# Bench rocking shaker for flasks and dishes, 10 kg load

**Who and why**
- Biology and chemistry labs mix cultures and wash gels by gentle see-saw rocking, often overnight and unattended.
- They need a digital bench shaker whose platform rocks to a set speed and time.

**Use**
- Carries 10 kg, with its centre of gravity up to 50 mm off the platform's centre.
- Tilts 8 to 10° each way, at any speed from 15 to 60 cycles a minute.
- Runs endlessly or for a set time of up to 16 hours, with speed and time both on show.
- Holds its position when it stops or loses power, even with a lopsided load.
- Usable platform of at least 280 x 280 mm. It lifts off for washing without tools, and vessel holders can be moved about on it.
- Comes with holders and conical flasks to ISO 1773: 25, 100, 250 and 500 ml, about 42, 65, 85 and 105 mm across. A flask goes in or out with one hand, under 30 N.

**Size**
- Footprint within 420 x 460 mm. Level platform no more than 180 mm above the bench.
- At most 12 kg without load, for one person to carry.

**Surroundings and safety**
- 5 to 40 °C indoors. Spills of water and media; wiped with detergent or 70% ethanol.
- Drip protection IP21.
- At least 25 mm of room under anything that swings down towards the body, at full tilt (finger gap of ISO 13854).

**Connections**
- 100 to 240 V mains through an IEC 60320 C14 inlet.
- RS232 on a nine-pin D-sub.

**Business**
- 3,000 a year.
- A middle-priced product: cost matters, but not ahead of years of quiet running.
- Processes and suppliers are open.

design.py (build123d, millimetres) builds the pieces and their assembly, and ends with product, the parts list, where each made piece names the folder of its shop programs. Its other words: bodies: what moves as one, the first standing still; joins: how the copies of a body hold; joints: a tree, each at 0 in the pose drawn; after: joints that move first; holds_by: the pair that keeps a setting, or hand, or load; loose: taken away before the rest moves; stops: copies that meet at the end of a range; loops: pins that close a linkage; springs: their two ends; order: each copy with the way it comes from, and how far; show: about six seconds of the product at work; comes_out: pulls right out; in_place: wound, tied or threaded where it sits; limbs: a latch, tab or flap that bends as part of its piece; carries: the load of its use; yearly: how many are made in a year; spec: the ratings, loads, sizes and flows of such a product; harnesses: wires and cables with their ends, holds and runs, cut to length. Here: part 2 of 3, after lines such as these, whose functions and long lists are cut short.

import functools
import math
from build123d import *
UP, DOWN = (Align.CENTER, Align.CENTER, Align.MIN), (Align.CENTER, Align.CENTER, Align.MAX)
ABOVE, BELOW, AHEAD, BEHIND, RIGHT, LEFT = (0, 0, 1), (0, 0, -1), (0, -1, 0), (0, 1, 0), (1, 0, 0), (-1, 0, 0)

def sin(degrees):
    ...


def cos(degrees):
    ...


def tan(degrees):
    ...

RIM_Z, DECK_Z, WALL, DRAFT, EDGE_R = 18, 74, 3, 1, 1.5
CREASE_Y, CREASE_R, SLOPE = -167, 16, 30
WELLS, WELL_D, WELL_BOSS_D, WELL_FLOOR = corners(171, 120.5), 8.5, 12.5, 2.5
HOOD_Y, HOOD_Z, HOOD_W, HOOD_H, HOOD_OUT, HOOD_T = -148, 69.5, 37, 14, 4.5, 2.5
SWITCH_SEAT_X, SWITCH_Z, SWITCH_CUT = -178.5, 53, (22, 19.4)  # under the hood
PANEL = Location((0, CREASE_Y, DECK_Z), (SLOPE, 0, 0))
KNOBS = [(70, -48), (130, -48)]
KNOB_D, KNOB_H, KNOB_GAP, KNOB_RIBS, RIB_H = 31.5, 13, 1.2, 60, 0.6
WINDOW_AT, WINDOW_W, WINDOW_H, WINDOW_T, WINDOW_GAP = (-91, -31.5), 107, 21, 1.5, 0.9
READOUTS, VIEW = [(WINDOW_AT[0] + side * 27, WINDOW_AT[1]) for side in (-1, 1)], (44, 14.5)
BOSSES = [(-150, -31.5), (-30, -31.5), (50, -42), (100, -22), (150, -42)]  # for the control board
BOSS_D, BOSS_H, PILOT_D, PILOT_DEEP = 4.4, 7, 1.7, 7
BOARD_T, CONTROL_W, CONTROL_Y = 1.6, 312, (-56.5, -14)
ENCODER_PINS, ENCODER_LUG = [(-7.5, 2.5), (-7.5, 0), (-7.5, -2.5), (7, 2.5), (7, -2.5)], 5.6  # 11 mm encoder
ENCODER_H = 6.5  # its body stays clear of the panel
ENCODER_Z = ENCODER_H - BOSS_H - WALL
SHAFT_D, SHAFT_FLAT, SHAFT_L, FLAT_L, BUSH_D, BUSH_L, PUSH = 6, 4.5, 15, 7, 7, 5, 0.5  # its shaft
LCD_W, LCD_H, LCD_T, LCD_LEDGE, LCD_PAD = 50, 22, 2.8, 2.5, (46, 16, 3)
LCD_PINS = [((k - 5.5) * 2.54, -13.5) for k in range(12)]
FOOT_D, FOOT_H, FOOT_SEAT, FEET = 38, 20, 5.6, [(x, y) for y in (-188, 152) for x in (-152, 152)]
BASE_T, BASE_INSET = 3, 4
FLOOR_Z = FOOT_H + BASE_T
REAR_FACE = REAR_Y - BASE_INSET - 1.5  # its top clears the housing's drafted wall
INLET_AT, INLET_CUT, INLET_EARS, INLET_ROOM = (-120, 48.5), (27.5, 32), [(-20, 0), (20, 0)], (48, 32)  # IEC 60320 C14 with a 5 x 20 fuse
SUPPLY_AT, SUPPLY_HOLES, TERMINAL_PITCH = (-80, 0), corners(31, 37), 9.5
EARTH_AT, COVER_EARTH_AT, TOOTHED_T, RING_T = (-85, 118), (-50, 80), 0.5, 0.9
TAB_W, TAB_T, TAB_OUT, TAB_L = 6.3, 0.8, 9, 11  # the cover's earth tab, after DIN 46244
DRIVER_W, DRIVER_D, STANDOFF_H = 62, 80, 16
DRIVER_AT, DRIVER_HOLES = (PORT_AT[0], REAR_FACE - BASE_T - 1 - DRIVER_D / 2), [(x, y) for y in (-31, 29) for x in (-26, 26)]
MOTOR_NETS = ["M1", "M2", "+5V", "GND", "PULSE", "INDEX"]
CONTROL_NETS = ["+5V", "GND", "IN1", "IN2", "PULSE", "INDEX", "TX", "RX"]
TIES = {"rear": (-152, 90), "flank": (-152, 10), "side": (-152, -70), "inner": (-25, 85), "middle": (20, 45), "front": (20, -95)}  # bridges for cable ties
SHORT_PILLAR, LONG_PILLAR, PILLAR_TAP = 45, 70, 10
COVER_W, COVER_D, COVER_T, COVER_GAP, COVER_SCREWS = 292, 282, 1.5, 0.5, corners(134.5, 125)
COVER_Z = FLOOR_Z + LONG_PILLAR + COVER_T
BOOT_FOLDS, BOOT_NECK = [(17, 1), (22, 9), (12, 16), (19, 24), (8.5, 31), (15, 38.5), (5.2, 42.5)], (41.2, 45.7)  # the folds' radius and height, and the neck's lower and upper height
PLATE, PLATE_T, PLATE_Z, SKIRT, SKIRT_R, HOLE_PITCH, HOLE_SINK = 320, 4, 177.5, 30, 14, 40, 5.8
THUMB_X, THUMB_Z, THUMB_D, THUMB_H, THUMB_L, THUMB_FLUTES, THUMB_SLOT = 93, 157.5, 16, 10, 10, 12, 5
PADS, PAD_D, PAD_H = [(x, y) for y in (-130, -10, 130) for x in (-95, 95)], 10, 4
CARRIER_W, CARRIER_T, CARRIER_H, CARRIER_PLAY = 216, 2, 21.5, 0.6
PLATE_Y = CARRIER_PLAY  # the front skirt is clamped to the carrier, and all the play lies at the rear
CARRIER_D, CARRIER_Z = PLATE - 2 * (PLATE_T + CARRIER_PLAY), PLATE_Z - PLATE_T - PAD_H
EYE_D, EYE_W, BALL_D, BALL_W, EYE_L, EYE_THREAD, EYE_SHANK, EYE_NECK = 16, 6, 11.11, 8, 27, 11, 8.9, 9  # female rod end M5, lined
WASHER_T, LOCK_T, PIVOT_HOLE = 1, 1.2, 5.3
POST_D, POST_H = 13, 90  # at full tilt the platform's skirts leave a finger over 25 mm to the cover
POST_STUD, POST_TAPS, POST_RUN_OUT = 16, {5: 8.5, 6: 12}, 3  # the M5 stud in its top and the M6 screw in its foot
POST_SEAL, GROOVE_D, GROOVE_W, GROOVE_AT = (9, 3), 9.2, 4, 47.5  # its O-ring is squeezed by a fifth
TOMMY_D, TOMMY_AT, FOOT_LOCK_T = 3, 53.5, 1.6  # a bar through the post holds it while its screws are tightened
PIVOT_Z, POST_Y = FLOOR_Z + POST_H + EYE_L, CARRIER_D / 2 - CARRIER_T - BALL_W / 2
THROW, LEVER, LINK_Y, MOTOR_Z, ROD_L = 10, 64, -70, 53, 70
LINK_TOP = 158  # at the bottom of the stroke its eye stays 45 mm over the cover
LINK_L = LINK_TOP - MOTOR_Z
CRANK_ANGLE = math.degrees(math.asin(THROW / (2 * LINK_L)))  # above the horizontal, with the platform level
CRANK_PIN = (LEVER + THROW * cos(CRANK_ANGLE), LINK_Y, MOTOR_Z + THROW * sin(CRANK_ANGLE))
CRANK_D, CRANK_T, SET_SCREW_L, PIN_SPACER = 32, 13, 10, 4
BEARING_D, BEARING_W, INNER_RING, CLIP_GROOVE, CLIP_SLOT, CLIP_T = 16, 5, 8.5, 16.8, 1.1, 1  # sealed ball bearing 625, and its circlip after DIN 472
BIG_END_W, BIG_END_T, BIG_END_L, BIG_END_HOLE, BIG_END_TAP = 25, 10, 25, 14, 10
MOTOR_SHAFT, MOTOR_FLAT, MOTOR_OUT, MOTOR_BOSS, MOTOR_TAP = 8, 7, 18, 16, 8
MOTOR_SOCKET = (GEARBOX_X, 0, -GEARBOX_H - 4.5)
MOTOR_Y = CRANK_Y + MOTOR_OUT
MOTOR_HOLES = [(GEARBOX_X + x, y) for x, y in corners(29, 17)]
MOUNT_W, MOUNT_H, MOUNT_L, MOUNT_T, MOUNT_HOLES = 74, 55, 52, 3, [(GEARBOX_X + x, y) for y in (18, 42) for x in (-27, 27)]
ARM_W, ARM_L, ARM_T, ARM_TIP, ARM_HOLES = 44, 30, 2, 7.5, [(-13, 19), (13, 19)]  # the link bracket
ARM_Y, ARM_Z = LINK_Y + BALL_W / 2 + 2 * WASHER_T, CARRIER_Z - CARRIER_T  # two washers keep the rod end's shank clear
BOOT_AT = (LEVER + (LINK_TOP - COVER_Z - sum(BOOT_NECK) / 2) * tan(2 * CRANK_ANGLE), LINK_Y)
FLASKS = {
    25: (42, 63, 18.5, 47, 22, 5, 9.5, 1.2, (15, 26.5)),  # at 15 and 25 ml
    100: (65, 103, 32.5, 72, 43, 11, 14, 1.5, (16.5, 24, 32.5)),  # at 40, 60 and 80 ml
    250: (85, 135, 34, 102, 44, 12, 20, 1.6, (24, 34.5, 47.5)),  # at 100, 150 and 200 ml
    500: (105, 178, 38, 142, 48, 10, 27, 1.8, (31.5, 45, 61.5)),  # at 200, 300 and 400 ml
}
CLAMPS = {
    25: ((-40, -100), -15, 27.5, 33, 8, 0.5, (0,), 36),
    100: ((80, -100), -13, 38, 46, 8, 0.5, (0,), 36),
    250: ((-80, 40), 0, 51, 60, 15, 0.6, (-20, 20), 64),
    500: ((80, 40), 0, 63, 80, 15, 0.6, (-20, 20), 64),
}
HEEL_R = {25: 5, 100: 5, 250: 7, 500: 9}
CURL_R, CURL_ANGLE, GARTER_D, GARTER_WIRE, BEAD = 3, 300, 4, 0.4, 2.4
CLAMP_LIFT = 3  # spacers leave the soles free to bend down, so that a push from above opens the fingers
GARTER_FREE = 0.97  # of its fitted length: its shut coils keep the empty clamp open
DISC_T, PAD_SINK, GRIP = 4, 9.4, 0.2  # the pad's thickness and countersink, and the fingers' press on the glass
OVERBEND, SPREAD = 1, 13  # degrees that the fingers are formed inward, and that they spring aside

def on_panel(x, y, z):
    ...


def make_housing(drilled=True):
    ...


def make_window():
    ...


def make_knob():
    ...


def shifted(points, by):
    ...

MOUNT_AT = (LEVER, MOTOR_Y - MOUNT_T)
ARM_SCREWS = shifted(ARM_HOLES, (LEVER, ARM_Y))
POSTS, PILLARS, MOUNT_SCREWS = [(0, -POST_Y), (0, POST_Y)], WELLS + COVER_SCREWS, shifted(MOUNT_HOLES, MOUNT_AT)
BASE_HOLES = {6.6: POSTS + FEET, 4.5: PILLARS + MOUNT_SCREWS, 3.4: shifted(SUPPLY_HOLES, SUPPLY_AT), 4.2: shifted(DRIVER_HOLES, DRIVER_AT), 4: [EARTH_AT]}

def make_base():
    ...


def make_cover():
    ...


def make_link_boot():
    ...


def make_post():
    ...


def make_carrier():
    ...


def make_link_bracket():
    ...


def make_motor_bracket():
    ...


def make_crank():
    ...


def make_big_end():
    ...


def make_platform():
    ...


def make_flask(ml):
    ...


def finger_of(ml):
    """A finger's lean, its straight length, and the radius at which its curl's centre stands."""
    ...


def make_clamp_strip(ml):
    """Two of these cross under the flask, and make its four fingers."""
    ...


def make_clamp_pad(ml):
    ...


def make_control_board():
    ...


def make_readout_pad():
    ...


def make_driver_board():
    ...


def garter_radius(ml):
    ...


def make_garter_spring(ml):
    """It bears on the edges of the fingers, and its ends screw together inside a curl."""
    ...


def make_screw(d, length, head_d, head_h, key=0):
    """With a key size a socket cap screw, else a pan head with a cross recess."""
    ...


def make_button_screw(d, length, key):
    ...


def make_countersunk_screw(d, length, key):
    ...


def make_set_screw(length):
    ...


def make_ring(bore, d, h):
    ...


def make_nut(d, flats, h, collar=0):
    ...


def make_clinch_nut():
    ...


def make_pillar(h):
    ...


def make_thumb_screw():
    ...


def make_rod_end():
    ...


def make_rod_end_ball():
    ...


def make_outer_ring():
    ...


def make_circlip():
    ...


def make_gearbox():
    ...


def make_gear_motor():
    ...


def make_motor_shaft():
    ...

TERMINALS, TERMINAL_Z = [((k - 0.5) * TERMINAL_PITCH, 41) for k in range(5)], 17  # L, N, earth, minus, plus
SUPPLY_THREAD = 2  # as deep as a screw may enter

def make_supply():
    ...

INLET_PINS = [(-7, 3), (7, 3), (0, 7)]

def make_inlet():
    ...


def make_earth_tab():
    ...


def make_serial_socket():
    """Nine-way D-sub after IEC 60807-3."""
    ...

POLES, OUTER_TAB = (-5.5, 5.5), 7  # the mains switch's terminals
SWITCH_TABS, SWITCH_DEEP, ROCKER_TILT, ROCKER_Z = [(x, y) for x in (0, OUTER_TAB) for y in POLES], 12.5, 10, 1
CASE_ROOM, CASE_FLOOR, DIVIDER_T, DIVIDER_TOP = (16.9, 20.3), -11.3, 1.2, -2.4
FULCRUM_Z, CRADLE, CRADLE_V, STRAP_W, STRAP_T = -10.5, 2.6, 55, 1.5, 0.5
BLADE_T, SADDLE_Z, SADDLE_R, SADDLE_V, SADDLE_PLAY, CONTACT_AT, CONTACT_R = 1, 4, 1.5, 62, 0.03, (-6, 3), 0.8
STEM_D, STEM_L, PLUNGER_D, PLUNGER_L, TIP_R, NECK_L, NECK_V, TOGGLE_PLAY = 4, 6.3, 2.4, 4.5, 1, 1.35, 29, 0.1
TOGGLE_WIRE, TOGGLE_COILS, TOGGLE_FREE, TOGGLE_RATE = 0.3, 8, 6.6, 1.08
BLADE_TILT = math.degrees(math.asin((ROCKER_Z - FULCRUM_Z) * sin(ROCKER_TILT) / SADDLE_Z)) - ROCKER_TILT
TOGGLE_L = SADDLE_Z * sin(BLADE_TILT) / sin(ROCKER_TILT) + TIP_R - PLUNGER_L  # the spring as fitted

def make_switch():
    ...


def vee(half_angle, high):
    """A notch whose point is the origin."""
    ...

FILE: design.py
def make_terminals():
    """Each middle tab ends in the blade's cradle; each outer tab leads round it to the fixed contact."""
    y, side = POLES[1], CASE_ROOM[1] / 2
    contact = Vector(CONTACT_AT).rotate(Axis.Z, BLADE_TILT)
    with BuildPart(mode=Mode.PRIVATE) as terminals:
        with BuildSketch(Plane.XY.offset(CASE_FLOOR)), Locations(((contact.X + OUTER_TAB) / 2, y)):
            Rectangle(OUTER_TAB - contact.X + STRAP_W, side - y, align=(Align.CENTER, Align.MIN))
            Rectangle(OUTER_TAB - contact.X - STRAP_W, 2 * (side - y - STRAP_W), mode=Mode.SUBTRACT)
        extrude(amount=STRAP_T)
        with Locations((contact.X, y, CASE_FLOOR)):
            Cylinder(STRAP_W, FULCRUM_Z + contact.Y - CONTACT_R - CASE_FLOOR, align=UP)
        with Locations((0, y, CASE_FLOOR)):
            Box(CRADLE, CRADLE, CRADLE, align=UP)
        with BuildSketch(Plane.XZ.offset(-y)), Locations((0, FULCRUM_Z)):
            add(vee(CRADLE_V, CRADLE))
        extrude(amount=(BLADE_T + TOGGLE_PLAY) / 2, both=True, mode=Mode.SUBTRACT)
        mirror(about=Plane.XZ)
    return terminals.part


def make_contact_blade():
    x, z = CONTACT_AT
    with BuildPart() as blade:
        with BuildSketch(Plane.XZ):
            Polygon((0, 0), (SADDLE_R - 0.2, z + 0.5), (x, z + 0.5), (x, z - 0.5), (-1, SADDLE_Z / 2), align=None)
            with Locations(CONTACT_AT):
                Circle(CONTACT_R)
            with Locations((0, SADDLE_Z)):
                Circle(SADDLE_R)
                Circle(TIP_R + SADDLE_PLAY, mode=Mode.SUBTRACT)
                add(vee(SADDLE_V, 2 * SADDLE_R), mode=Mode.SUBTRACT)
        extrude(amount=BLADE_T / 2, both=True)
    return blade.part


def make_plunger():
    with BuildPart() as plunger:
        Cylinder(PLUNGER_D / 2, PLUNGER_L - TIP_R - NECK_L, align=DOWN)
        with Locations((0, 0, TIP_R - PLUNGER_L)):
            Cone(0, NECK_L * tan(NECK_V), NECK_L, align=UP)
            Sphere(TIP_R)
    return plunger.part


def make_rocker():
    r = 8.3
    with BuildPart() as rocker:
        with BuildSketch(Plane.XZ):
            Circle(r)
            Polygon((0, 1.3), (-r, 1.3 + r * tan(ROCKER_TILT)), (-r, -2), (r, -2), (r, 1.3 + r * tan(ROCKER_TILT)), align=None, mode=Mode.INTERSECT)
        extrude(amount=10, both=True)
        Cylinder(0.6, 21.1, rotation=(90, 0, 0))
        with Locations(*[(0, y) for y in POLES]):
            Cylinder(STEM_D / 2, STEM_L, align=DOWN)
            Cylinder((PLUNGER_D + TOGGLE_PLAY) / 2, STEM_L, align=DOWN, mode=Mode.SUBTRACT)
    return rocker.part


def make_encoder():
    with BuildPart() as body:
        Box(13.2, 12, ENCODER_H, align=DOWN)
        with Locations((0, 0, 2 - ENCODER_H)):
            with GridLocations(0, 2 * ENCODER_LUG, 1, 2):
                Box(2.1, 0.6, 5, align=DOWN)
            with Locations(*ENCODER_PINS):
                Box(0.4, 0.8, 5.5, align=DOWN)
                Box(2, 0.8, 0.4, align=UP)
        Cylinder(BUSH_D / 2, BUSH_L, align=UP)
        with Locations((0, 0, -3)):
            Cylinder(2.55, BUSH_L + 3, align=UP, mode=Mode.SUBTRACT)
    return body.part


def make_encoder_shaft():
    with BuildPart() as shaft:
        with Locations((0, 0, SHAFT_L)):
            Cylinder(2.5, SHAFT_L + 3 - PUSH, align=DOWN)
            Cylinder(SHAFT_D / 2, SHAFT_L - BUSH_L - PUSH, align=DOWN)
        with Locations((SHAFT_FLAT, 0, SHAFT_L)):
            Box(SHAFT_D, SHAFT_D, FLAT_L, align=DOWN, mode=Mode.SUBTRACT)
    return shaft.part


def make_readout():
    with BuildPart() as lcd:
        with Locations((0, -LCD_LEDGE / 2)):
            Box(LCD_W, LCD_H, LCD_T / 2, align=UP)
        Box(LCD_W, LCD_H - LCD_LEDGE, LCD_T, align=UP)
        with Locations(*LCD_PINS):
            Box(0.6, 0.3, 7, align=DOWN)
        with Locations(*[(x, y + 1.2, -0.3) for x, y in LCD_PINS]):
            Box(0.6, 2.7, 2, align=UP)
    return lcd.part


def make_digits():
    high, wide, bar = 10.5, 6.4, 1.1
    with BuildPart() as digits:
        with BuildSketch(Plane.XY.offset(LCD_T)), Locations((4.5, -1)), GridLocations(8.5, 0, 4, 1):
            with GridLocations(0, (high - bar) / 2, 1, 3):
                Rectangle(wide - 2 * bar - 0.3, bar)
            with GridLocations(wide - bar, high / 2, 2, 2):
                Rectangle(bar, high / 2 - 0.4)
        extrude(amount=0.05)
    return digits.part


def make_foot():
    with BuildPart() as foot:
        Cone(16, FOOT_D / 2, FOOT_H, align=UP)
        fillet(foot.edges().sort_by(Axis.Z)[0], 1.9)
        Cylinder(6.5, FOOT_H - FOOT_SEAT, align=UP, mode=Mode.SUBTRACT)
        Hole(3.2)
        with Locations((0, 0, FOOT_H - FOOT_SEAT)):
            Cylinder(7.3, 1, align=UP, mode=Mode.SUBTRACT)
    return foot.part


def facing(x, y, z, way):
    """A place whose z axis points the given way."""
    return Location(Plane((x, y, z), z_dir=way))


def on_platform(ml, z, turn=0):
    (x, y), turned, *_ = CLAMPS[ml]
    return Location((x, PLATE_Y + y, PLATE_Z + CLAMP_LIFT + z), turned + turn)


def crossed(ml):
    return on_platform(ml, 0), on_platform(ml, CLAMPS[ml][5], 90)


def ring_z(ml):
    return CLAMPS[ml][3] + CLAMPS[ml][5] / 2


def pad_z(ml):
    return CLAMPS[ml][5] + DISC_T


MOTOR = Location((LEVER, MOTOR_Y, MOTOR_Z), (90, 0, 0))
CRANK = MOTOR * Location((0, 0, MOTOR_OUT), CRANK_ANGLE)
LINK = Location(CRANK_PIN, (0, -2 * CRANK_ANGLE, 0))
BIG_END = LINK * Location(Plane((0, 0, 0), x_dir=LEFT, z_dir=BEHIND))
SWITCH = Location(Plane((SWITCH_SEAT_X, HOOD_Y, SWITCH_Z), x_dir=ABOVE, z_dir=LEFT))
ROCKER_OFF = SWITCH * Location((0, 0, ROCKER_Z), (0, -ROCKER_TILT, 0))
PLUNGERS = [ROCKER_OFF * Pos(0, y, -TOGGLE_L) for y in POLES]
BLADES = [SWITCH * Location((0, y, FULCRUM_Z), (0, BLADE_TILT, 0)) for y in POLES]
INLET = Location(Plane((INLET_AT[0], REAR_FACE, INLET_AT[1]), x_dir=LEFT, z_dir=BEHIND))
EARTH_Z = [FLOOR_Z + TOOTHED_T + z for z in (0, RING_T + 3.2, 2 * RING_T + 3.2)]  # the inlet's ring has a nut of its own, under the other two
COVER_EARTH_Z = COVER_Z - COVER_T - TOOTHED_T
# The front thumb screws clamp the skirt to the carrier; the rear ones are tight in the skirt and peg it to the carrier
THUMBS = [((x, PLATE_Y + side * PLATE / 2, THUMB_Z), side) for side in (-1, 1) for x in (-THUMB_X, THUMB_X)]
ENDS = (-1, 1)  # the front pivot, and the rear one

if __name__ == "__main__":
    rod_end, ball, washer, lock_nut = make_rod_end(), make_rod_end_ball(), make_ring(5.3, 10, WASHER_T), make_nut(5, 8, 4.7, 1.5)
    pan_m4, button_m4, clinch_nut, toothed, lock_m4 = make_screw(4, 8, 8, 3.1), make_button_screw(4, 8, 2.5), make_clinch_nut(), make_ring(4.3, 8, TOOTHED_T), make_nut(4, 7, 3.2, 1.8)
    readout, digits, knob, encoder, encoder_shaft = make_readout(), make_digits(), make_knob(), make_encoder(), make_encoder_shaft()
    face, control_z, lcd_z = CARRIER_D / 2, -WALL - BOSS_H - BOARD_T, -WALL - BOSS_H + LCD_PAD[2]
    assembly = Compound(children=[
        Location() * make_base(),  # Base-1
        *[Pos(x, y) * make_foot() for x, y in FEET],  # Foot
        *[Pos(x, y, FOOT_H - FOOT_SEAT) * make_ring(6.4, 14.6, 1) for x, y in FEET],  # Foot washer
        *[facing(x, y, FOOT_H - FOOT_SEAT, BELOW) * make_screw(6, 18, 10, 6, 5) for x, y in FEET],  # Foot screw
        *[Pos(x, y, FLOOR_Z) * make_nut(6, 10, 5.2, 1.8) for x, y in FEET],  # Foot nut
        *[facing(x, y, FOOT_H, BELOW) * make_ring(6.1, 11.8, FOOT_LOCK_T) for x, y in POSTS],  # Base washer
        *[facing(x, y, FOOT_H - FOOT_LOCK_T, BELOW) * make_screw(6, 12, 10, 6, 5) for x, y in POSTS],  # Base screw
        *[Pos(x, y, FLOOR_Z) * make_post() for x, y in POSTS],  # Pivot post
        *[Pos(x, y, FLOOR_Z + GROOVE_AT) * Torus(sum(POST_SEAL) / 2, POST_SEAL[1] / 2) for x, y in POSTS],  # Post seal
        *[Pos(x, y, FLOOR_Z + POST_H + EYE_THREAD - 2) * make_set_screw(POST_STUD) for x, y in POSTS],  # Post stud
        *[Pos(x, y, FLOOR_Z) * make_pillar(SHORT_PILLAR) for x, y in WELLS],  # Housing pillar
        *[Pos(x, y, FLOOR_Z) * make_pillar(LONG_PILLAR) for x, y in COVER_SCREWS],  # Cover pillar
        *[facing(x, y, FOOT_H, BELOW) * pan_m4 for x, y in PILLARS],  # Pan screw
        Pos(*SUPPLY_AT, FLOOR_Z) * make_supply(),  # Power supply-1
        *[facing(x, y, FOOT_H, BELOW) * make_screw(3, 5, 5.6, 2.4) for x, y in BASE_HOLES[3.4]],  # Small screw
        *[Pos(x, y, FOOT_H) * make_ring(3, 4.2, STANDOFF_H) for x, y in BASE_HOLES[4.2]],  # Standoff
        Pos(*DRIVER_AT, FOOT_H + STANDOFF_H) * make_driver_board(),  # Driver board-1
        Pos(DRIVER_AT[0], DRIVER_AT[1] + DRIVER_D / 2, FOOT_H + STANDOFF_H + BOARD_T) * make_serial_socket(),  # Serial socket-1
        *[Pos(x, y, FOOT_H + STANDOFF_H + BOARD_T) * make_screw(3, 5, 5.6, 2.4) for x, y in BASE_HOLES[4.2]],  # Small screw
        INLET * make_inlet(),  # Mains inlet-1
        *[INLET * Pos(x, y, 3.16) * make_countersunk_screw(3, 12, 2) for x, y in INLET_EARS],  # Inlet screw
        *[INLET * facing(x, y, -BASE_T, BELOW) * make_nut(3, 5.5, 2.4, 1.6) for x, y in INLET_EARS],  # Inlet nut
        Pos(*EARTH_AT, FOOT_H) * make_ring(0, 4, 16),  # Earth stud-1
        Pos(*EARTH_AT, FLOOR_Z) * toothed,  # Toothed washer-1
        Pos(*EARTH_AT, EARTH_Z[0] + RING_T) * make_nut(4, 7, 3.2),  # Earth nut-1
        Pos(*EARTH_AT, EARTH_Z[2] + RING_T) * lock_m4,  # Earth lock nut-1
        Pos(*MOUNT_AT, FLOOR_Z) * make_motor_bracket(),  # Motor bracket-1
        *[facing(x, y, FOOT_H, BELOW) * make_screw(4, 8, 7, 4, 3) for x, y in MOUNT_SCREWS],  # Cap screw
        *[Pos(x, y, FLOOR_Z + MOUNT_T) * clinch_nut for x, y in MOUNT_SCREWS],  # Bracket nut
        MOTOR * make_gearbox(),  # Gearbox-1
        MOTOR * make_gear_motor(),  # Gear motor-1
        MOTOR * Rot(0, 0, CRANK_ANGLE + 180) * make_motor_shaft(),  # Motor shaft-1
        *[MOTOR * Pos(x, y, MOUNT_T) * make_screw(4, 10, 7, 4, 3) for x, y in MOTOR_HOLES],  # Motor screw
        CRANK * make_crank(),  # Crank-1
        CRANK * facing(MOTOR_SHAFT / 2 - MOTOR_FLAT - SET_SCREW_L, 0, -CRANK_T / 2, LEFT) * make_set_screw(SET_SCREW_L),  # Set screw-1
        CRANK * Pos(THROW, 0) * make_ring(5.2, 8, PIN_SPACER),  # Pin spacer-1
        CRANK * Pos(THROW, 0, PIN_SPACER + BEARING_W) * make_screw(5, 16, 8.5, 5, 4),  # Crank pin-1
        BIG_END * Pos(0, 0, -BEARING_W / 2) * make_ring(5, INNER_RING, BEARING_W),  # Bearing inner ring-1
        BIG_END * Pos(0, 0, -BEARING_W / 2) * make_outer_ring(),  # Bearing outer ring-1
        BIG_END * Pos(0, 0, BEARING_W / 2) * make_circlip(),  # Circlip-1
        BIG_END * make_big_end(),  # Big end-1
        *[Pos(0, end * POST_Y, PIVOT_Z) * rod_end for end in ENDS],  # Rod end
        LINK * Pos(0, 0, LINK_L) * rod_end,  # Rod end-3
        *[Pos(0, end * POST_Y, PIVOT_Z) * ball for end in ENDS],  # Rod end ball
        LINK * Pos(0, 0, LINK_L) * ball,  # Rod end ball-3
        LINK * Pos(0, 0, (BIG_END_L + LINK_L - EYE_L + ROD_L) / 2) * Cylinder(2.5, ROD_L, align=DOWN),  # Link rod-1
        *[LINK * Pos(0, 0, z) * make_nut(5, 8, 2.5) for z in (BIG_END_L, LINK_L - EYE_L - 2.5)],  # Jam nut
        Location() * make_housing(),  # Housing-1
        *[Pos(x, y, FLOOR_Z + SHORT_PILLAR + WELL_FLOOR) * button_m4 for x, y in WELLS],  # Housing screw
        PANEL * Pos(*WINDOW_AT, -WINDOW_T) * make_window(),  # Window-1
        PANEL * Pos(0, 0, control_z) * make_control_board(),  # Control board-1
        *[PANEL * facing(x, y, control_z, BELOW) * make_screw(2.2, 8, 4.2, 1.8) for x, y in BOSSES],  # Board screw
        *[PANEL * Pos(x, y, -WALL - BOSS_H) * make_readout_pad() for x, y in READOUTS],  # Readout pad
        *[PANEL * Pos(x, y, lcd_z) * readout for x, y in READOUTS],  # Readout
        *[PANEL * Pos(x, y, lcd_z) * digits for x, y in READOUTS],  # Readout digits
        *[PANEL * Pos(x, y, ENCODER_Z) * encoder for x, y in KNOBS],  # Encoder
        *[PANEL * Pos(x, y, ENCODER_Z) * encoder_shaft for x, y in KNOBS],  # Encoder shaft
        *[PANEL * Pos(x, y, KNOB_GAP) * knob for x, y in KNOBS],  # Knob
        SWITCH * make_switch(),  # Mains switch-1
        ROCKER_OFF * make_rocker(),  # Switch rocker-1
        *[place * make_ring(PLUNGER_D - 2 * TOGGLE_WIRE, PLUNGER_D, TOGGLE_L) for place in PLUNGERS],  # Switch spring
        *[place * make_plunger() for place in PLUNGERS],  # Switch plunger
        *[place * make_contact_blade() for place in BLADES],  # Contact blade
        Pos(0, 0, COVER_Z) * make_cover(),  # Cover-1
        facing(*COVER_EARTH_AT, COVER_Z, BELOW) * make_ring(0, 4, 12),  # Cover stud-1
        facing(*COVER_EARTH_AT, COVER_Z - COVER_T, BELOW) * toothed,  # Toothed washer-2
        Location((*COVER_EARTH_AT, COVER_EARTH_Z), (180, 0, 0)) * make_earth_tab(),  # Earth tab-1
        facing(*COVER_EARTH_AT, COVER_EARTH_Z - TAB_T, BELOW) * lock_m4,  # Earth lock nut-2
        Pos(*BOOT_AT, COVER_Z) * make_link_boot(),  # Link boot-1
        *[Pos(x, y, COVER_Z) * pan_m4 for x, y in COVER_SCREWS],  # Pan screw
        Pos(0, 0, CARRIER_Z) * make_carrier(),  # Carrier-1
        *[facing(x, CARRIER_T - face, THUMB_Z, BEHIND) * clinch_nut for x in (-THUMB_X, THUMB_X)],  # Clinch nut
        *[Pos(x, y, CARRIER_Z) * toothed for x, y in ARM_SCREWS],  # Toothed washer
        *[Pos(x, y, CARRIER_Z + TOOTHED_T) * button_m4 for x, y in ARM_SCREWS],  # Bracket screw
        Pos(LEVER, ARM_Y, ARM_Z) * make_link_bracket(),  # Link bracket-1
        *[facing(x, y, ARM_Z - ARM_T, BELOW) * clinch_nut for x, y in ARM_SCREWS],  # Bracket nut
        *[facing(x, y, CARRIER_Z, BELOW) * Cylinder(PAD_D / 2, PAD_H, align=DOWN) for x, y in PADS],  # Rest pad
        *[facing(0, end * face, PIVOT_Z, (0, end, 0)) * washer for end in ENDS],  # Washer
        *[facing(LEVER, y, LINK_TOP, AHEAD) * washer for y in (ARM_Y, ARM_Y - WASHER_T)],  # Washer
        *[facing(0, end * (face + WASHER_T), PIVOT_Z, (0, end, 0)) * make_ring(5.1, 9.2, LOCK_T) for end in ENDS],  # Spring washer
        *[facing(0, end * (face + WASHER_T + LOCK_T), PIVOT_Z, (0, end, 0)) * make_screw(5, 20, 8.5, 5, 4) for end in ENDS],  # Pivot screw
        facing(LEVER, LINK_Y - BALL_W / 2, LINK_TOP, AHEAD) * make_screw(5, 20, 8.5, 5, 4),  # Pivot screw-3
        *[facing(0, end * (POST_Y - BALL_W / 2), PIVOT_Z, (0, -end, 0)) * lock_nut for end in ENDS],  # Lock nut
        facing(LEVER, ARM_Y + ARM_T, LINK_TOP, BEHIND) * lock_nut,  # Lock nut-3
        Pos(0, PLATE_Y, PLATE_Z) * make_platform(),  # Platform-1
        *[facing(*at, (0, side, 0)) * make_thumb_screw() for at, side in THUMBS],  # Thumb screw
        *[on_platform(ml, -CLAMP_LIFT) * Pos(x, 0) * make_ring(4.3, 8, CLAMP_LIFT) for ml in CLAMPS for x in CLAMPS[ml][6]],  # Clamp spacer
        *[place * make_clamp_strip(25) for place in crossed(25)],  # Clamp strip 25 ml
        *[place * make_clamp_strip(100) for place in crossed(100)],  # Clamp strip 100 ml
        *[place * make_clamp_strip(250) for place in crossed(250)],  # Clamp strip 250 ml
        *[place * make_clamp_strip(500) for place in crossed(500)],  # Clamp strip 500 ml
        *[on_platform(ml, CLAMPS[ml][5]) * make_clamp_pad(ml) for ml in (25, 100)],  # Small clamp pad
        *[on_platform(ml, CLAMPS[ml][5]) * make_clamp_pad(ml) for ml in (250, 500)],  # Large clamp pad
        *[on_platform(ml, pad_z(ml) - 0.22) * Pos(x, 0) * make_countersunk_screw(4, 12, 2.5) for ml in CLAMPS for x in CLAMPS[ml][6]],  # Clamp screw
        on_platform(25, ring_z(25)) * make_garter_spring(25),  # Garter spring 25 ml-1
        on_platform(100, ring_z(100)) * make_garter_spring(100),  # Garter spring 100 ml-1
        on_platform(250, ring_z(250)) * make_garter_spring(250),  # Garter spring 250 ml-1
        on_platform(500, ring_z(500)) * make_garter_spring(500),  # Garter spring 500 ml-1
        on_platform(25, pad_z(25), -55) * make_flask(25),  # Flask 25 ml-1
        on_platform(100, pad_z(100), -140) * make_flask(100),  # Flask 100 ml-1
        on_platform(250, pad_z(250), 30) * make_flask(250),  # Flask 250 ml-1
        on_platform(500, pad_z(500), -165) * make_flask(500),  # Flask 500 ml-1
    ])


def copies(name, *numbers):
    """Copies 1 to n of a piece, or first to last."""
    return [f"{name}-{k}" for k in range(numbers[0] if len(numbers) > 1 else 1, numbers[-1] + 1)]


def put(names, way=ABOVE, travel=30):
    return {"put": [names] if isinstance(names, str) else names, "from": way, "travel": travel}


def thread(male, d, pitch, start, end):
    return {"male": male, "d": d, "pitch": pitch, "from": start, "to": end}


def made(folder, material, finish, **more):
    return {"folder": folder, "material": material, "finish": finish, **more}


def bought(name, material, finish, grams, **more):
    return {"bought": name, "material": material, "finish": finish, "grams": grams, **more}


def finger(ml, k, side):
    """One end of a clamp strip, which springs outward: sole and shank both bend, so that it swings about the centre of its heel."""
    _, _, reach, high, width, *_ = CLAMPS[ml]
    near, far = sorted((side * width, side * (reach + 1)))
    root = Plane(crossed(ml)[k - 1] * Pos(side * (reach - HEEL_R[ml]), 0, HEEL_R[ml]))
    return {"name": f"finger {ml} {k} {'right' if side > 0 else 'left'}", "of": f"Clamp strip {ml} ml-{k}", "box": [(near, -width, HEEL_R[ml]), (far, width, high + 2 * CURL_R)],
            "at": tuple(root.origin), "axis": tuple(root.y_dir * side), "range": [0, SPREAD]}


def spades(copy, size, place, depth, tabs, out):
    pins = {name: tuple((place * Pos(x, y, -depth)).position) for name, (x, y) in tabs.items()}
    return {"on": copy, "by": f"spade {size}", "at": [sum(v) / len(pins) for v in zip(*pins.values())], "out": out, "pins": pins}


def forks(*names):
    pins = {name: (*at, FLOOR_Z + TERMINAL_Z) for name, at in zip(("L", "N", "PE", "GND", "+24V"), shifted(TERMINALS, SUPPLY_AT)) if name in names}
    return {"on": "Power supply-1", "by": "fork", "at": [sum(v) / len(pins) for v in zip(*pins.values())], "out": BEHIND, "pins": pins}


def ring(stud, at, z, out):
    return {"on": stud, "by": "ring M4", "at": (*at, z), "out": out, "row": ABOVE}


def ties(high, *names):
    return {name: {"tie": "Base-1", "at": (*TIES[name], FLOOR_Z + high), "along": BEHIND} for name in names}


def wires(nets, start, end, size, colours, amps):
    """Pin to pin between two plugs."""
    return [[net, f"{start}.{k}", f"{end}.{k}", f"{size} {colour}", load] for k, (net, colour, load) in enumerate(zip(nets, colours.split(), amps), 1)]


OUT, IN = (0, -sin(SLOPE), cos(SLOPE)), (0, sin(SLOPE), -cos(SLOPE))
LINK_WAY = (-sin(2 * CRANK_ANGLE), 0, cos(2 * CRANK_ANGLE))
GREY = "#cfd0d0 plastic"
ROD_END = "female rod end M5, right-hand, bore 5, 5.3 kN"
STEEL = "structural steel S355"  # the cold-forming grade S355MC, which bends at one thickness
# The driver holds the motor to 1.7 A, which is 40 W and 1.6 N m at 76 rpm; the processor counts pulses from the index, and stops the platform level
GEAR_MOTOR = "worm gear motor 24 V 95 rpm, 1.6 N m, self-locking, 68 x 46, shaft 8 mm in ball bearings, Hall sensors for speed and for one index a turn"
ENCODER = "rotary encoder EC11 with push switch, 20 detents, 10 N mm, 5 N, flatted shaft 6 x 15"
ROCKER = f"mains rocker switch 250 V 6 A, 2-pole, snap-in, 21 x 24, 3 N; in each pole a compression spring {PLUNGER_D} x {TOGGLE_WIRE} wire, {TOGGLE_COILS} active coils, free length {TOGGLE_FREE}, {TOGGLE_RATE} N/mm"
READOUT = "segment LCD glass 4 digits, 12 pins at 2.54, 50 x 22"
FOOT = "grey rubber foot 38 x 20 with moulded-in washer, for M6"
CLAMP_PARTS = {25: ["Small clamp pad-1", "Clamp screw-1"], 100: ["Small clamp pad-2", "Clamp screw-2"],
               250: ["Large clamp pad-1", *copies("Clamp screw", 3, 4)], 500: ["Large clamp pad-2", *copies("Clamp screw", 5, 6)]}
STRIPS = {ml: [f"Clamp strip {ml} ml-{k}" for k in (1, 2)] for ml in CLAMPS}
SPACERS = {ml: [name.replace("screw", "spacer") for name in CLAMP_PARTS[ml][1:]] for ml in CLAMPS}
FLASK_NECK, FLASK_GRIP = tuple(on_platform(250, 117).position), [*[[name, "Flask 250 ml-1"] for name in STRIPS[250]], "Garter spring 250 ml-1"]
FINGERS = {ml: [finger(ml, k, side) for k in (1, 2) for side in (-1, 1)] for ml in CLAMPS}
LOOSENED = {f"thumb screw {k}": -2880 if side > 0 else -720 for k, (_, side) in enumerate(THUMBS, 1)}

product = {
    "name": "Digital see-saw rocking shaker, 10 kg",
    "yearly": 3000,
    "pieces": {
        "Housing": made("housing", "ABS V0", GREY),
        "Window": made("window", "PC", "clear"),
        "Knob": made("knob", "ABS", GREY),
        "Base": made("base", STEEL, "zinc steel"),
        "Cover": made("cover", "steel DC01", "#8f9a9c paint"),
        "Carrier": made("carrier", STEEL, "#ececea paint"),
        "Link bracket": made("link_bracket", STEEL, "zinc steel"),
        "Motor bracket": made("motor_bracket", STEEL, "zinc steel"),
        "Platform": made("platform", "aluminium 5052-H32", "#f0f0ee anodised aluminium"),
        "Pivot post": made("pivot_post", "stainless steel 303", "stainless steel", threads=[thread(False, 5, 0.8, (0, 0, POST_H), (0, 0, POST_H - POST_TAPS[5])), thread(False, 6, 1, (0, 0, 0), (0, 0, POST_TAPS[6]))]),
        "Crank": made("crank", "free-cutting steel 11SMnPb30", "zinc steel"),
        "Big end": made("big_end", "aluminium 6061-T6", "aluminium"),
        "Link boot": made("link_boot", "rubber EPDM", "black rubber"),
        "Readout pad": made("readout_pad", "foam", "black foam"),
        **{f"Clamp strip {ml} ml": made(f"clamp_strip_{ml}", "stainless spring steel 301", "stainless steel", flexible=True) for ml in CLAMPS},
        "Small clamp pad": made("small_clamp_pad", "aluminium 5052-H32", "anodised aluminium"),
        "Large clamp pad": made("large_clamp_pad", "aluminium 5052-H32", "anodised aluminium"),
        **{f"Flask {ml} ml": made(f"flask_{ml}", "borosilicate glass 3.3", "clear") for ml in FLASKS},
        "Control board": made("control_board", "FR4", "green"),
        "Driver board": made("driver_board", "FR4", "green"),
        **{f"Garter spring {ml} ml": bought(f"garter spring {GARTER_D} x {GARTER_WIRE} wire, stainless, close-wound, initial tension 0.5 N, free length {GARTER_FREE * math.tau * garter_radius(ml):.0f}, for a {ml} ml flask clamp",
                                            "stainless spring steel 301", "stainless steel", round(0.17 * garter_radius(ml), 1), flexible=True) for ml in CLAMPS},
        "Gearbox": bought(GEAR_MOTOR, "zinc alloy", "zinc alloy", 340, threads=[thread(False, 4, 0.7, (x, y, 0), (x, y, -MOTOR_TAP)) for x, y in MOTOR_HOLES]),
        "Gear motor": bought(GEAR_MOTOR, "zinc steel", "zinc steel", 260),
        "Motor shaft": bought(GEAR_MOTOR, "steel C45", "steel", 21),
        "Rod end": bought(ROD_END, "zinc steel", "zinc steel", 12.2, threads=[thread(False, 5, 0.8, (0, 0, -EYE_L), (0, 0, EYE_THREAD - EYE_L))]),
        "Rod end ball": bought(ROD_END, "bearing steel", "chrome", 3.8),
        "Circlip": bought("bore circlip DIN 472 16 x 1, groove 16.8 x 1.1", "spring steel", "blackened spring steel", 0.6, flexible=True),
        "Pin spacer": bought(f"round spacer M5 x {PIN_SPACER}, bore 5.2, outside 8, stainless", "stainless steel 304", "stainless steel", 0.9),
        "Clamp spacer": bought(f"round spacer M4 x {CLAMP_LIFT}, bore 4.3, outside 8, stainless", "stainless steel 304", "stainless steel", 0.8),
        "Earth tab": bought("earthing tab 6.3 x 0.8, angled, for M4, tinned brass", "brass", "tin", 0.9),
        "Base washer": bought("spring lock washer M6, DIN 127 B, 6.1 x 11.8 x 1.6", "spring steel", "zinc steel", 0.9),

        "Power supply": bought("enclosed power supply, 100 to 240 V in, 24 V 2.2 A 50 W out, 99 x 82 x 30", "aluminium", "aluminium", 230, threads=[thread(False, 3, 0.5, (x, y, 0), (x, y, SUPPLY_THREAD)) for x, y in SUPPLY_HOLES]),
        "Mains inlet": bought("IEC appliance inlet C14, 10 A, with fuse, screwed, 6.3 mm tabs; its fuse 5 x 20, T2A 250 V", "pa6", "black plastic", 19),
        "Serial socket": bought("D-sub 9 socket, right-angle, for a board, with jack posts", "pbt", "black plastic", 9),
        "Mains switch": bought(ROCKER, "pa66", "black plastic", 4.6),
        "Switch rocker": bought(ROCKER, "pa66", "black plastic", 1.6),
        "Switch spring": bought(ROCKER, "spring steel", "steel", 0.04),
        "Switch plunger": bought(ROCKER, "pa66", "white plastic", 0.02),
        "Contact blade": bought(ROCKER, "brass", "silver", 0.1),
        "Encoder": bought(ENCODER, "zinc steel", "zinc steel", 4.5),
        "Encoder shaft": bought(ENCODER, "aluminium", "aluminium", 1.1),
        "Readout": bought(READOUT, "glass", "#8b9298 plastic", 7.5),
        "Readout digits": bought(READOUT, "polariser film", "#1c1c70 plastic", 0.01),
        "Foot": bought(FOOT, "rubber", "grey rubber", 21.7),
        "Foot washer": bought(FOOT, "zinc steel", "zinc steel", 1),
        "Thumb screw": bought("fluted plastic thumb screw M4 x 10, head 16, stainless stud", "stainless steel 304", "black plastic", 3.5, threads=[thread(True, 4, 0.7, (0, 0, 0), (0, 0, -THUMB_L))]),
        **{name: bought(f"hexagon standoff M4 x {h}, female-female, 7 across flats, brass", "brass", "nickel", round(h / 3), threads=[thread(False, 4, 0.7, (0, 0, z), (0, 0, abs(z - PILLAR_TAP))) for z in (0, h)])
           for name, h in (("Housing pillar", SHORT_PILLAR), ("Cover pillar", LONG_PILLAR))},
        "Spring washer": bought("spring lock washer M5, DIN 127 B, 5.1 x 9.2 x 1.2", "stainless spring steel 301", "stainless steel", 0.4),
        "Toothed washer": bought("toothed lock washer M4, DIN 6798 A, 4.3 x 8 x 0.5", "spring steel", "zinc steel", 0.1),
        "Housing screw": {"bought": "ISO7380 M4x8", "finish": "blackened steel"},
        **{name: {"bought": size, "finish": "stainless steel"} for name, size in {"Pivot screw": "ISO4762 M5x20", "Pan screw": "ISO7045 M4x8", "Bracket screw": "ISO7380 M4x8", "Clamp screw": "ISO10642 M4x12"}.items()},
        **{name: {"bought": size} for name, size in {
            "Base screw": "ISO4762 M6x12", "Foot screw": "ISO4762 M6x18", "Cap screw": "ISO4762 M4x8", "Motor screw": "ISO4762 M4x10", "Crank pin": "ISO4762 M5x16", "Small screw": "ISO7045 M3x5",
            "Inlet screw": "ISO10642 M3x12", "Board screw": "TAPPING 2.2x8", "Set screw": f"ISO4026 M5x{SET_SCREW_L}", "Post stud": f"ISO4026 M5x{POST_STUD}", "Link rod": f"ROD M5x{ROD_L}",
            "Foot nut": "ISO7040 M6", "Lock nut": "ISO7040 M5", "Bracket nut": "CLINCH M4", "Inlet nut": "ISO10511 M3", "Jam nut": "ISO4035 M5", "Earth nut": "ISO4032 M4", "Earth lock nut": "ISO10511 M4",
            "Washer": "ISO7089 M5", "Clinch nut": "CLINCH M4", "Standoff": "STANDOFF M3x16", "Earth stud": "STUD M4x16", "Cover stud": "STUD M4x12",
            "Bearing inner ring": "BEARING 625", "Bearing outer ring": "BEARING 625", "Post seal": f"ORING {POST_SEAL[0]}x{POST_SEAL[1]}", "Rest pad": f"FOOT {PAD_D}x{PAD_H}"}.items()},
    },
    "bodies": {
        "frame": ["Base-1"],
        "crank": ["Motor shaft-1", "Crank-1", "Set screw-1", "Crank pin-1", "Pin spacer-1", "Bearing inner ring-1"],
        "link": ["Link rod-1", "Big end-1", "Bearing outer ring-1", "Circlip-1", "Rod end-3", *copies("Jam nut", 2)],
        "carrier": ["Carrier-1", "Link bracket-1", *copies("Clinch nut", 2), *copies("Bracket screw", 2), *copies("Toothed washer", 3, 4), *copies("Bracket nut", 5, 6), *copies("Rest pad", 6),
                    *copies("Washer", 4), *copies("Spring washer", 2), *copies("Pivot screw", 3), *copies("Lock nut", 3), *copies("Rod end ball", 3)],
        "platform": ["Platform-1", *[name for ml in CLAMPS for name in (*SPACERS[ml], *STRIPS[ml], f"Garter spring {ml} ml-1", *CLAMP_PARTS[ml])]],
        **{f"thumb screw {k}": [f"Thumb screw-{k}"] for k in range(1, 5)},
        **{f"flask {ml}": [f"Flask {ml} ml-1"] for ml in FLASKS},
        "speed knob": ["Knob-1", "Encoder shaft-1"],
        "time knob": ["Knob-2", "Encoder shaft-2"],
        "rocker": ["Switch rocker-1", *copies("Switch spring", 2)],
        **{f"plunger {k}": [f"Switch plunger-{k}"] for k in (1, 2)},
        **{f"blade {k}": [f"Contact blade-{k}"] for k in (1, 2)},
    },
    "joins": [
        # Studs, standoffs and nuts are clinched: they slip into their holes, and the press makes the sheet flow into their undercuts
        *[[name, "Base-1", "press"] for name in ("Earth stud-1", *copies("Standoff", 4))], ["Cover stud-1", "Cover-1", "press"],
        *[[name, "Carrier-1", "press"] for name in copies("Clinch nut", 2)],
        *[[name, "Motor bracket-1", "press"] for name in copies("Bracket nut", 4)], *[[name, "Link bracket-1", "press"] for name in copies("Bracket nut", 5, 6)],
        # Thread locker, where the rocking would work a thread loose
        ["Crank pin-1", "Crank-1", "glue"], ["Set screw-1", "Crank-1", "glue"], *[[name, "Gearbox-1", "glue"] for name in copies("Motor screw", 4)],
        *[[f"Post stud-{k}", f"{part}-{k}", "glue"] for part in ("Pivot post", "Rod end") for k in (1, 2)],
        *[[f"Cap screw-{k}", f"Bracket nut-{k}", "glue"] for k in range(1, 5)], *[[name, "Power supply-1", "glue"] for name in copies("Small screw", 4)],
        *[[name, "Carrier-1", "glue"] for name in copies("Rest pad", 6)],  # self-adhesive
        *[[f"Readout pad-{k}", part, "glue"] for k in (1, 2) for part in ("Control board-1", f"Readout-{k}")],  # adhesive on both faces
        ["Bearing outer ring-1", "Big end-1", "press"], ["Link boot-1", "Cover-1", "snap"],
        *[[name, "Control board-1", "solder"] for name in copies("Readout", 2) + copies("Encoder", 2)],
        *[[f"Knob-{k}", f"Encoder shaft-{k}", "press"] for k in (1, 2)],  # the ribs are drawn as moulded, before the shaft crushes them
        *[[name, STRIPS[ml][0], "weld"] for ml in CLAMPS for name in (STRIPS[ml][1], *SPACERS[ml])],  # laser spots of 1 mm keep a clamp together off the platform
        *[[f"Readout digits-{k}", f"Readout-{k}", "glue"] for k in (1, 2)],
        ["Serial socket-1", "Driver board-1", "solder"], ["Window-1", "Housing-1", "glue"], ["Mains switch-1", "Housing-1", "snap"],
    ],
    "joints": [
        # The worm holds the platform wherever it stops
        {"name": "crank", "type": "hinge", "on": "frame", "moves": "crank", "at": (LEVER, MOTOR_Y, MOTOR_Z), "axis": BEHIND, "holds_by": ["Gearbox-1", "Motor shaft-1"]},
        # The three rod ends are ball joints, which here work as hinges
        {"name": "link", "type": "hinge", "on": "crank", "moves": "link", "at": CRANK_PIN, "axis": BEHIND},
        {"name": "rock", "type": "hinge", "on": "frame", "moves": "carrier", "at": (0, 0, PIVOT_Z), "axis": BEHIND},
        # The platform is lifted off by hand once the front thumb screws are slack and the rear ones are backed out of the carrier
        *[{"name": f"thumb screw {k}", "type": "screw", "on": "platform" if side > 0 else "carrier", "moves": f"thumb screw {k}", "at": at, "axis": (0, -side, 0), "pitch": 0.7,
           "range": [-5040 if side > 0 else -2520, 0], "comes_out": True} for k, (at, side) in enumerate(THUMBS, 1)],
        {"name": "platform", "type": "slide", "on": "carrier", "moves": "platform", "at": (0, 0, PLATE_Z), "axis": ABOVE, "range": [0, 40], "comes_out": True, "holds_by": "hand", "after": LOOSENED},
        *[{"name": f"flask {ml}", "type": "slide", "on": "platform", "moves": f"flask {ml}", "at": tuple(on_platform(ml, 0).position), "axis": ABOVE, "range": [0, CLAMPS[ml][3] + 5], "loose": True,
           "after": {limb["name"]: SPREAD for limb in FINGERS[ml]}} for ml in FLASKS],
        *[{"name": name, "type": "turn-slide", "on": "frame", "moves": f"{name} knob", "at": on_panel(x, y, 0), "axis": IN, "range": {"slide": [0, PUSH]}} for name, (x, y) in zip(("speed", "time"), KNOBS)],
        {"name": "mains", "type": "hinge", "on": "frame", "moves": "rocker", "at": tuple(ROCKER_OFF.position), "axis": BEHIND, "range": [0, 2 * ROCKER_TILT], "holds_by": ["Mains switch-1", "Switch rocker-1"]},
        *[{"name": f"plunger {k}", "type": "slide", "on": "rocker", "moves": f"plunger {k}", "at": tuple(place.position), "axis": tuple(Plane(place).z_dir)} for k, place in enumerate(PLUNGERS, 1)],
        *[{"name": f"blade {k}", "type": "hinge", "on": "frame", "moves": f"blade {k}", "at": tuple(place.position), "axis": AHEAD} for k, place in enumerate(BLADES, 1)],
    ],
    "stops": [{"joint": "platform", "at": 0, "between": ["Platform-1", "Rest pad-1"]},
              {"joint": "mains", "at": 0, "between": ["Switch rocker-1", "Mains switch-1"]}, {"joint": "mains", "at": 2 * ROCKER_TILT, "between": ["Contact blade-1", "Mains switch-1"]}],
    "loops": [{"between": ["link", "carrier"], "at": (LEVER, LINK_Y, LINK_TOP), "axis": BEHIND},
              *[{"between": [f"blade {k}", f"plunger {k}"], "at": tuple((place * Pos(0, 0, SADDLE_Z)).position), "axis": BEHIND} for k, place in enumerate(BLADES, 1)]],
    "limbs": [limb for ml in CLAMPS for limb in FINGERS[ml]],
    "springs": [{"copy": f"Garter spring {ml} ml-1", **{end: [limb["name"], tuple((on_platform(ml, ring_z(ml)) * Pos(side * finger_of(ml)[2], 0)).position)]
                                                       for end, limb, side in zip(("from", "to"), FINGERS[ml], (-1, 1))}} for ml in CLAMPS]
               + [{"copy": f"Switch spring-{k}", "from": ["rocker", tuple((place * Pos(0, 0, TOGGLE_L)).position)], "to": [f"plunger {k}", tuple(place.position)]} for k, place in enumerate(PLUNGERS, 1)]
               + [{"copy": "Link boot-1", "from": ["frame", (*BOOT_AT, COVER_Z)], "to": ["link", (*BOOT_AT, COVER_Z + BOOT_NECK[1])]}],  # the bellows folds between cover and link
    "order": [
        put("Base-1"),
        put(["Earth stud-1", *copies("Standoff", 4)], BELOW),
        put(copies("Foot", 4) + copies("Foot washer", 4), BELOW), put(copies("Foot screw", 4), BELOW), put(copies("Foot nut", 4)),
        put(copies("Housing pillar", 4) + copies("Cover pillar", 4)), put(copies("Pan screw", 8), BELOW),
        put("Power supply-1"), put(copies("Small screw", 4), BELOW),
        {"group": "driver", "steps": [put("Driver board-1"), put("Serial socket-1")]},
        {"put": ["@driver"], "path": [(0, -12, 0), (0, 0, 60)]}, put(copies("Small screw", 5, 8)),
        put("Mains inlet-1", BEHIND, 40), put(copies("Inlet screw", 2), BEHIND), put(copies("Inlet nut", 2), AHEAD, 10),
        put("Toothed washer-1"), put("Earth nut-1"), put("Earth lock nut-1"),
        {"group": "link", "steps": [put("Big end-1"), put(["Bearing outer ring-1", "Bearing inner ring-1"], BEHIND), put("Circlip-1", BEHIND),
                                    put("Link rod-1", LINK_WAY), put("Jam nut-1", LINK_WAY, 70), put("Jam nut-2", LINK_WAY), put(["Rod end-3", "Rod end ball-3"], LINK_WAY)]},
        {"group": "drive", "steps": [put("Motor bracket-1"), put(copies("Bracket nut", 4)), put(["Gearbox-1", "Gear motor-1", "Motor shaft-1"], BEHIND, 60), put(copies("Motor screw", 4), AHEAD),
                                     put("Crank-1", AHEAD), put("Set screw-1", (-cos(CRANK_ANGLE), 0, -sin(CRANK_ANGLE))), put("Pin spacer-1", AHEAD), put("@link", AHEAD), put("Crank pin-1", AHEAD)]},
        put("@drive", travel=80), put(copies("Cap screw", 4), BELOW),
        {"group": "panel", "steps": [put("Control board-1"), put(copies("Readout pad", 2), OUT), put(copies("Readout", 2) + copies("Readout digits", 2), OUT),
                                     put(copies("Encoder", 2) + copies("Encoder shaft", 2), OUT)]},
        {"group": "top", "steps": [put("Housing-1"), put("Window-1", OUT), put("@panel", IN, 60), put(copies("Board screw", 5), IN), put(copies("Knob", 2), OUT),
                                   put(["Mains switch-1", "Switch rocker-1", *copies("Switch spring", 2), *copies("Switch plunger", 2), *copies("Contact blade", 2)], LEFT)]},
        put("@top", travel=160), put(copies("Housing screw", 4)),
        {"group": "lid", "steps": [put("Cover-1"), put("Cover stud-1"), put("Toothed washer-2", BELOW), put("Earth tab-1", BELOW), put("Earth lock nut-2", BELOW)]},
        put("@lid", travel=100), put(copies("Pan screw", 9, 12)), put("Link boot-1", travel=80),
        {"group": "arm", "steps": [put("Link bracket-1"), put(copies("Bracket nut", 5, 6), BELOW)]},
        put("Pivot screw-3", AHEAD), put("Washer-4", BEHIND), put("Washer-3", BEHIND), put("@arm", BEHIND), put("Lock nut-3", BEHIND),
        # The posts are bolted to the carrier on the bench, which lines their eyes up, and go in and come out with it
        {"group": "cradle", "steps": [put("Carrier-1"), put(copies("Clinch nut", 2), BEHIND, 10), put(copies("Rest pad", 6)), *[step for k, end in enumerate(ENDS, 1) for step in (
            {"group": f"post {k}", "steps": [put(f"Pivot post-{k}"), put(f"Post seal-{k}", BELOW, 55), put(f"Post stud-{k}"), put([f"Rod end-{k}", f"Rod end ball-{k}"])]}, put(f"@post {k}", BELOW),
            *[put(f"{name}-{k}", (0, end, 0), 25) for name in ("Washer", "Spring washer", "Pivot screw")], put(f"Lock nut-{k}", (0, -end, 0), 25))]]},
        put("@cradle", travel=150), put(copies("Base washer", 2), BELOW), put(copies("Base screw", 2), BELOW),
        put(copies("Toothed washer", 3, 4)), put(copies("Bracket screw", 2)),
        {"group": "plate", "steps": [put("Platform-1"), *[step for ml in CLAMPS for step in (
            put(SPACERS[ml]), put(STRIPS[ml][0]), put(STRIPS[ml][1], travel=100),
            {"put": CLAMP_PARTS[ml][:1], "path": [(0, 0, 1), (100 * cos(45 + CLAMPS[ml][1]), 100 * sin(45 + CLAMPS[ml][1]), 0)]}, put(CLAMP_PARTS[ml][1:], travel=100),  # two fingers give way to the pad
            {"put": [f"Garter spring {ml} ml-1"], "in_place": "threaded"})]]},
        put("@plate", travel=40),
        put(copies("Thumb screw", 2), AHEAD), put(copies("Thumb screw", 3, 4), BEHIND),
        put([f"Flask {ml} ml-1" for ml in FLASKS], travel=100),
    ],
    "show": [{"move": {"mains": 2 * ROCKER_TILT}, "seconds": 0.3}, {"move": {"speed.turn": 180, "time.turn": 90}, "seconds": 0.9},
             {"move": {"speed.slide": PUSH}, "seconds": 0.2}, {"move": {"speed.slide": 0}, "seconds": 0.2}, {"move": {"crank": 1080}, "seconds": 4.5, "steady": True}],
    "carries": [{"on": ["Platform-1"], "newtons": 100}],
    "harnesses": [
        {"name": "Earth", "after": "Toothed washer-1",
         "ends": {"inlet": spades("Mains inlet-1", 6.3, INLET, 28, {"PE": INLET_PINS[2]}, AHEAD), "stud": ring("Earth stud-1", EARTH_AT, EARTH_Z[0], LEFT)},
         "runs": [["inlet", 55, "stud"]], "wires": [["PE", "inlet.PE", "stud.1", "0.75 mm2 green-yellow"]]},
        {"name": "Supply earth", "after": "Earth nut-1", "ends": {"stud": ring("Earth stud-1", EARTH_AT, EARTH_Z[1], RIGHT), "supply": forks("PE")},
         "runs": [["stud", 80, "supply"]], "wires": [["PE", "stud.1", "supply.PE", "0.75 mm2 green-yellow"]]},
        {"name": "Cover earth", "after": "Earth nut-1",
         "ends": {"stud": ring("Earth stud-1", EARTH_AT, EARTH_Z[2], BEHIND),
                  "cover": spades("Earth tab-1", TAB_W, Pos(*COVER_EARTH_AT, COVER_EARTH_Z), TAB_L - 4, {"1": (TAB_OUT - TAB_T / 2, 0)}, BELOW)},
         "runs": [["stud", 150, "cover"]], "wires": [["PE", "stud.1", "cover.1", "0.75 mm2 green-yellow"]]},
        {"name": "Mains", "after": "@drive",
         "ends": {"inlet": spades("Mains inlet-1", 6.3, INLET, 28, dict(zip("LN", INLET_PINS)), AHEAD), "supply": forks("L", "N"),
                  "switch": spades("Mains switch-1", 4.8, SWITCH, 16, dict(zip("1234", SWITCH_TABS)), RIGHT)},
         "holds": ties(3, "rear", "flank", "side"),
         "runs": [["inlet", 70, "rear", 82, "flank", 82, "side", 125, "switch"], ["rear", 115, (-135, 106, 32), (-95, 85, 38), "supply"]],
         "wires": [["L", "inlet.L", "switch.1", "0.75 mm2 brown", 1], ["N", "inlet.N", "switch.2", "0.75 mm2 blue", 1],
                   ["L switched", "switch.3", "supply.L", "0.75 mm2 brown", 1], ["N switched", "switch.4", "supply.N", "0.75 mm2 blue", 1]]},
        {"name": "24 V", "after": "@drive", "ends": {"supply": forks("GND", "+24V"), "driver": {"board": "Driver board-1", "ref": "J1"}},
         "holds": ties(1.6, "inner"), "runs": [["supply", 55, "inner", 90, "driver"]],
         "wires": [["+24V", "supply.+24V", "driver.1", "0.5 mm2 red", 1.8], ["GND", "supply.GND", "driver.2", "0.5 mm2 black", 1.8]]},
        {"name": "Motor", "after": "@drive",
         "ends": {"driver": {"board": "Driver board-1", "ref": "J2"}, "motor": {"on": "Gearbox-1", "by": "JST PH 6", "at": tuple((MOTOR * Pos(MOTOR_SOCKET)).position), "out": BEHIND, "row": RIGHT}},
         "runs": [["driver", 140, "motor"]], "wires": wires(MOTOR_NETS, "driver", "motor", "AWG24", "red white blue black yellow green", (1.7, 1.7, 0.01, 0.01, 0, 0))},
        {"name": "Control", "after": "@drive", "ends": {"driver": {"board": "Driver board-1", "ref": "J3"}, "panel": {"board": "Control board-1", "ref": "J1"}},
         "holds": ties(2, "middle", "front"), "runs": [["driver", 85, "middle", 145, "front", 120, "panel"]],
         "wires": wires(CONTROL_NETS, "driver", "panel", "AWG26", "red black orange brown yellow green white grey", (0.02, 0.02, 0, 0, 0, 0, 0, 0))},
    ],
    "spec": {
        "size": [360, 410, None], "grams": 9000, "volts": 230, "watts": 50, "ip": 21, "rpm": 70,
        "work": [{"drive": "crank", "by": "motor", "out": "rock", "travel": 18, "newtons": 4900, "rated": 1600}],
        "loads": [{"on": "Platform-1", "newtons": 100, "way": BELOW, "at": (50, 0, PLATE_Z)}],
        "mates": [["Platform-1", "M4"]], "wetted": [f"Flask {ml} ml-1" for ml in FLASKS], "meets": ["water", "ethanol"], "range_c": [5, 40],
        "acts": [
            {"act": "set the platform on", "joint": "platform", "from": 40, "to": 0, "grip": "Platform-1", "at": (-PLATE / 2 + SKIRT_R, PLATE_Y + (PLATE_T - PLATE) / 2, THUMB_Z), "hold": "Base-1",
             "by": [], "curve": [[40, -18], [0, -18]], "source": "worked"},
            {"act": "tighten a thumb screw", "joint": "thumb screw 1", "from": -720, "to": 0, "grip": "Thumb screw-1", "at": (-THUMB_X, PLATE_Y - PLATE / 2 - THUMB_H / 2, THUMB_Z), "hold": "Platform-1",
             "by": [["Thumb screw-1", "Clinch nut-1"], ["Thumb screw-1", "Platform-1"]], "curve": [[-720, 5], [-30, 10], [0, 400]], "source": "worked"},
            {"act": "screw a clamp on", "mate": "M4 screw", "grip": "Clamp screw-1", "at": tuple(on_platform(25, pad_z(25)).position), "hold": "Clamp strip 25 ml-1", "from": 0, "to": 2000,
             "by": [["Clamp screw-1", "Platform-1"]], "curve": [[0, 10], [1950, 10], [2000, 1000]], "source": "worked"},
            {"act": "spring clamp", "joint": "flask 250", "from": 65, "to": 0, "grip": "Flask 250 ml-1", "at": FLASK_NECK, "hold": "Platform-1",
             "by": FLASK_GRIP, "curve": [[65, -1], [56, -1], [53, 14], [46, 11], [37, 4], [29, -3], [0, -2]], "source": "worked"},
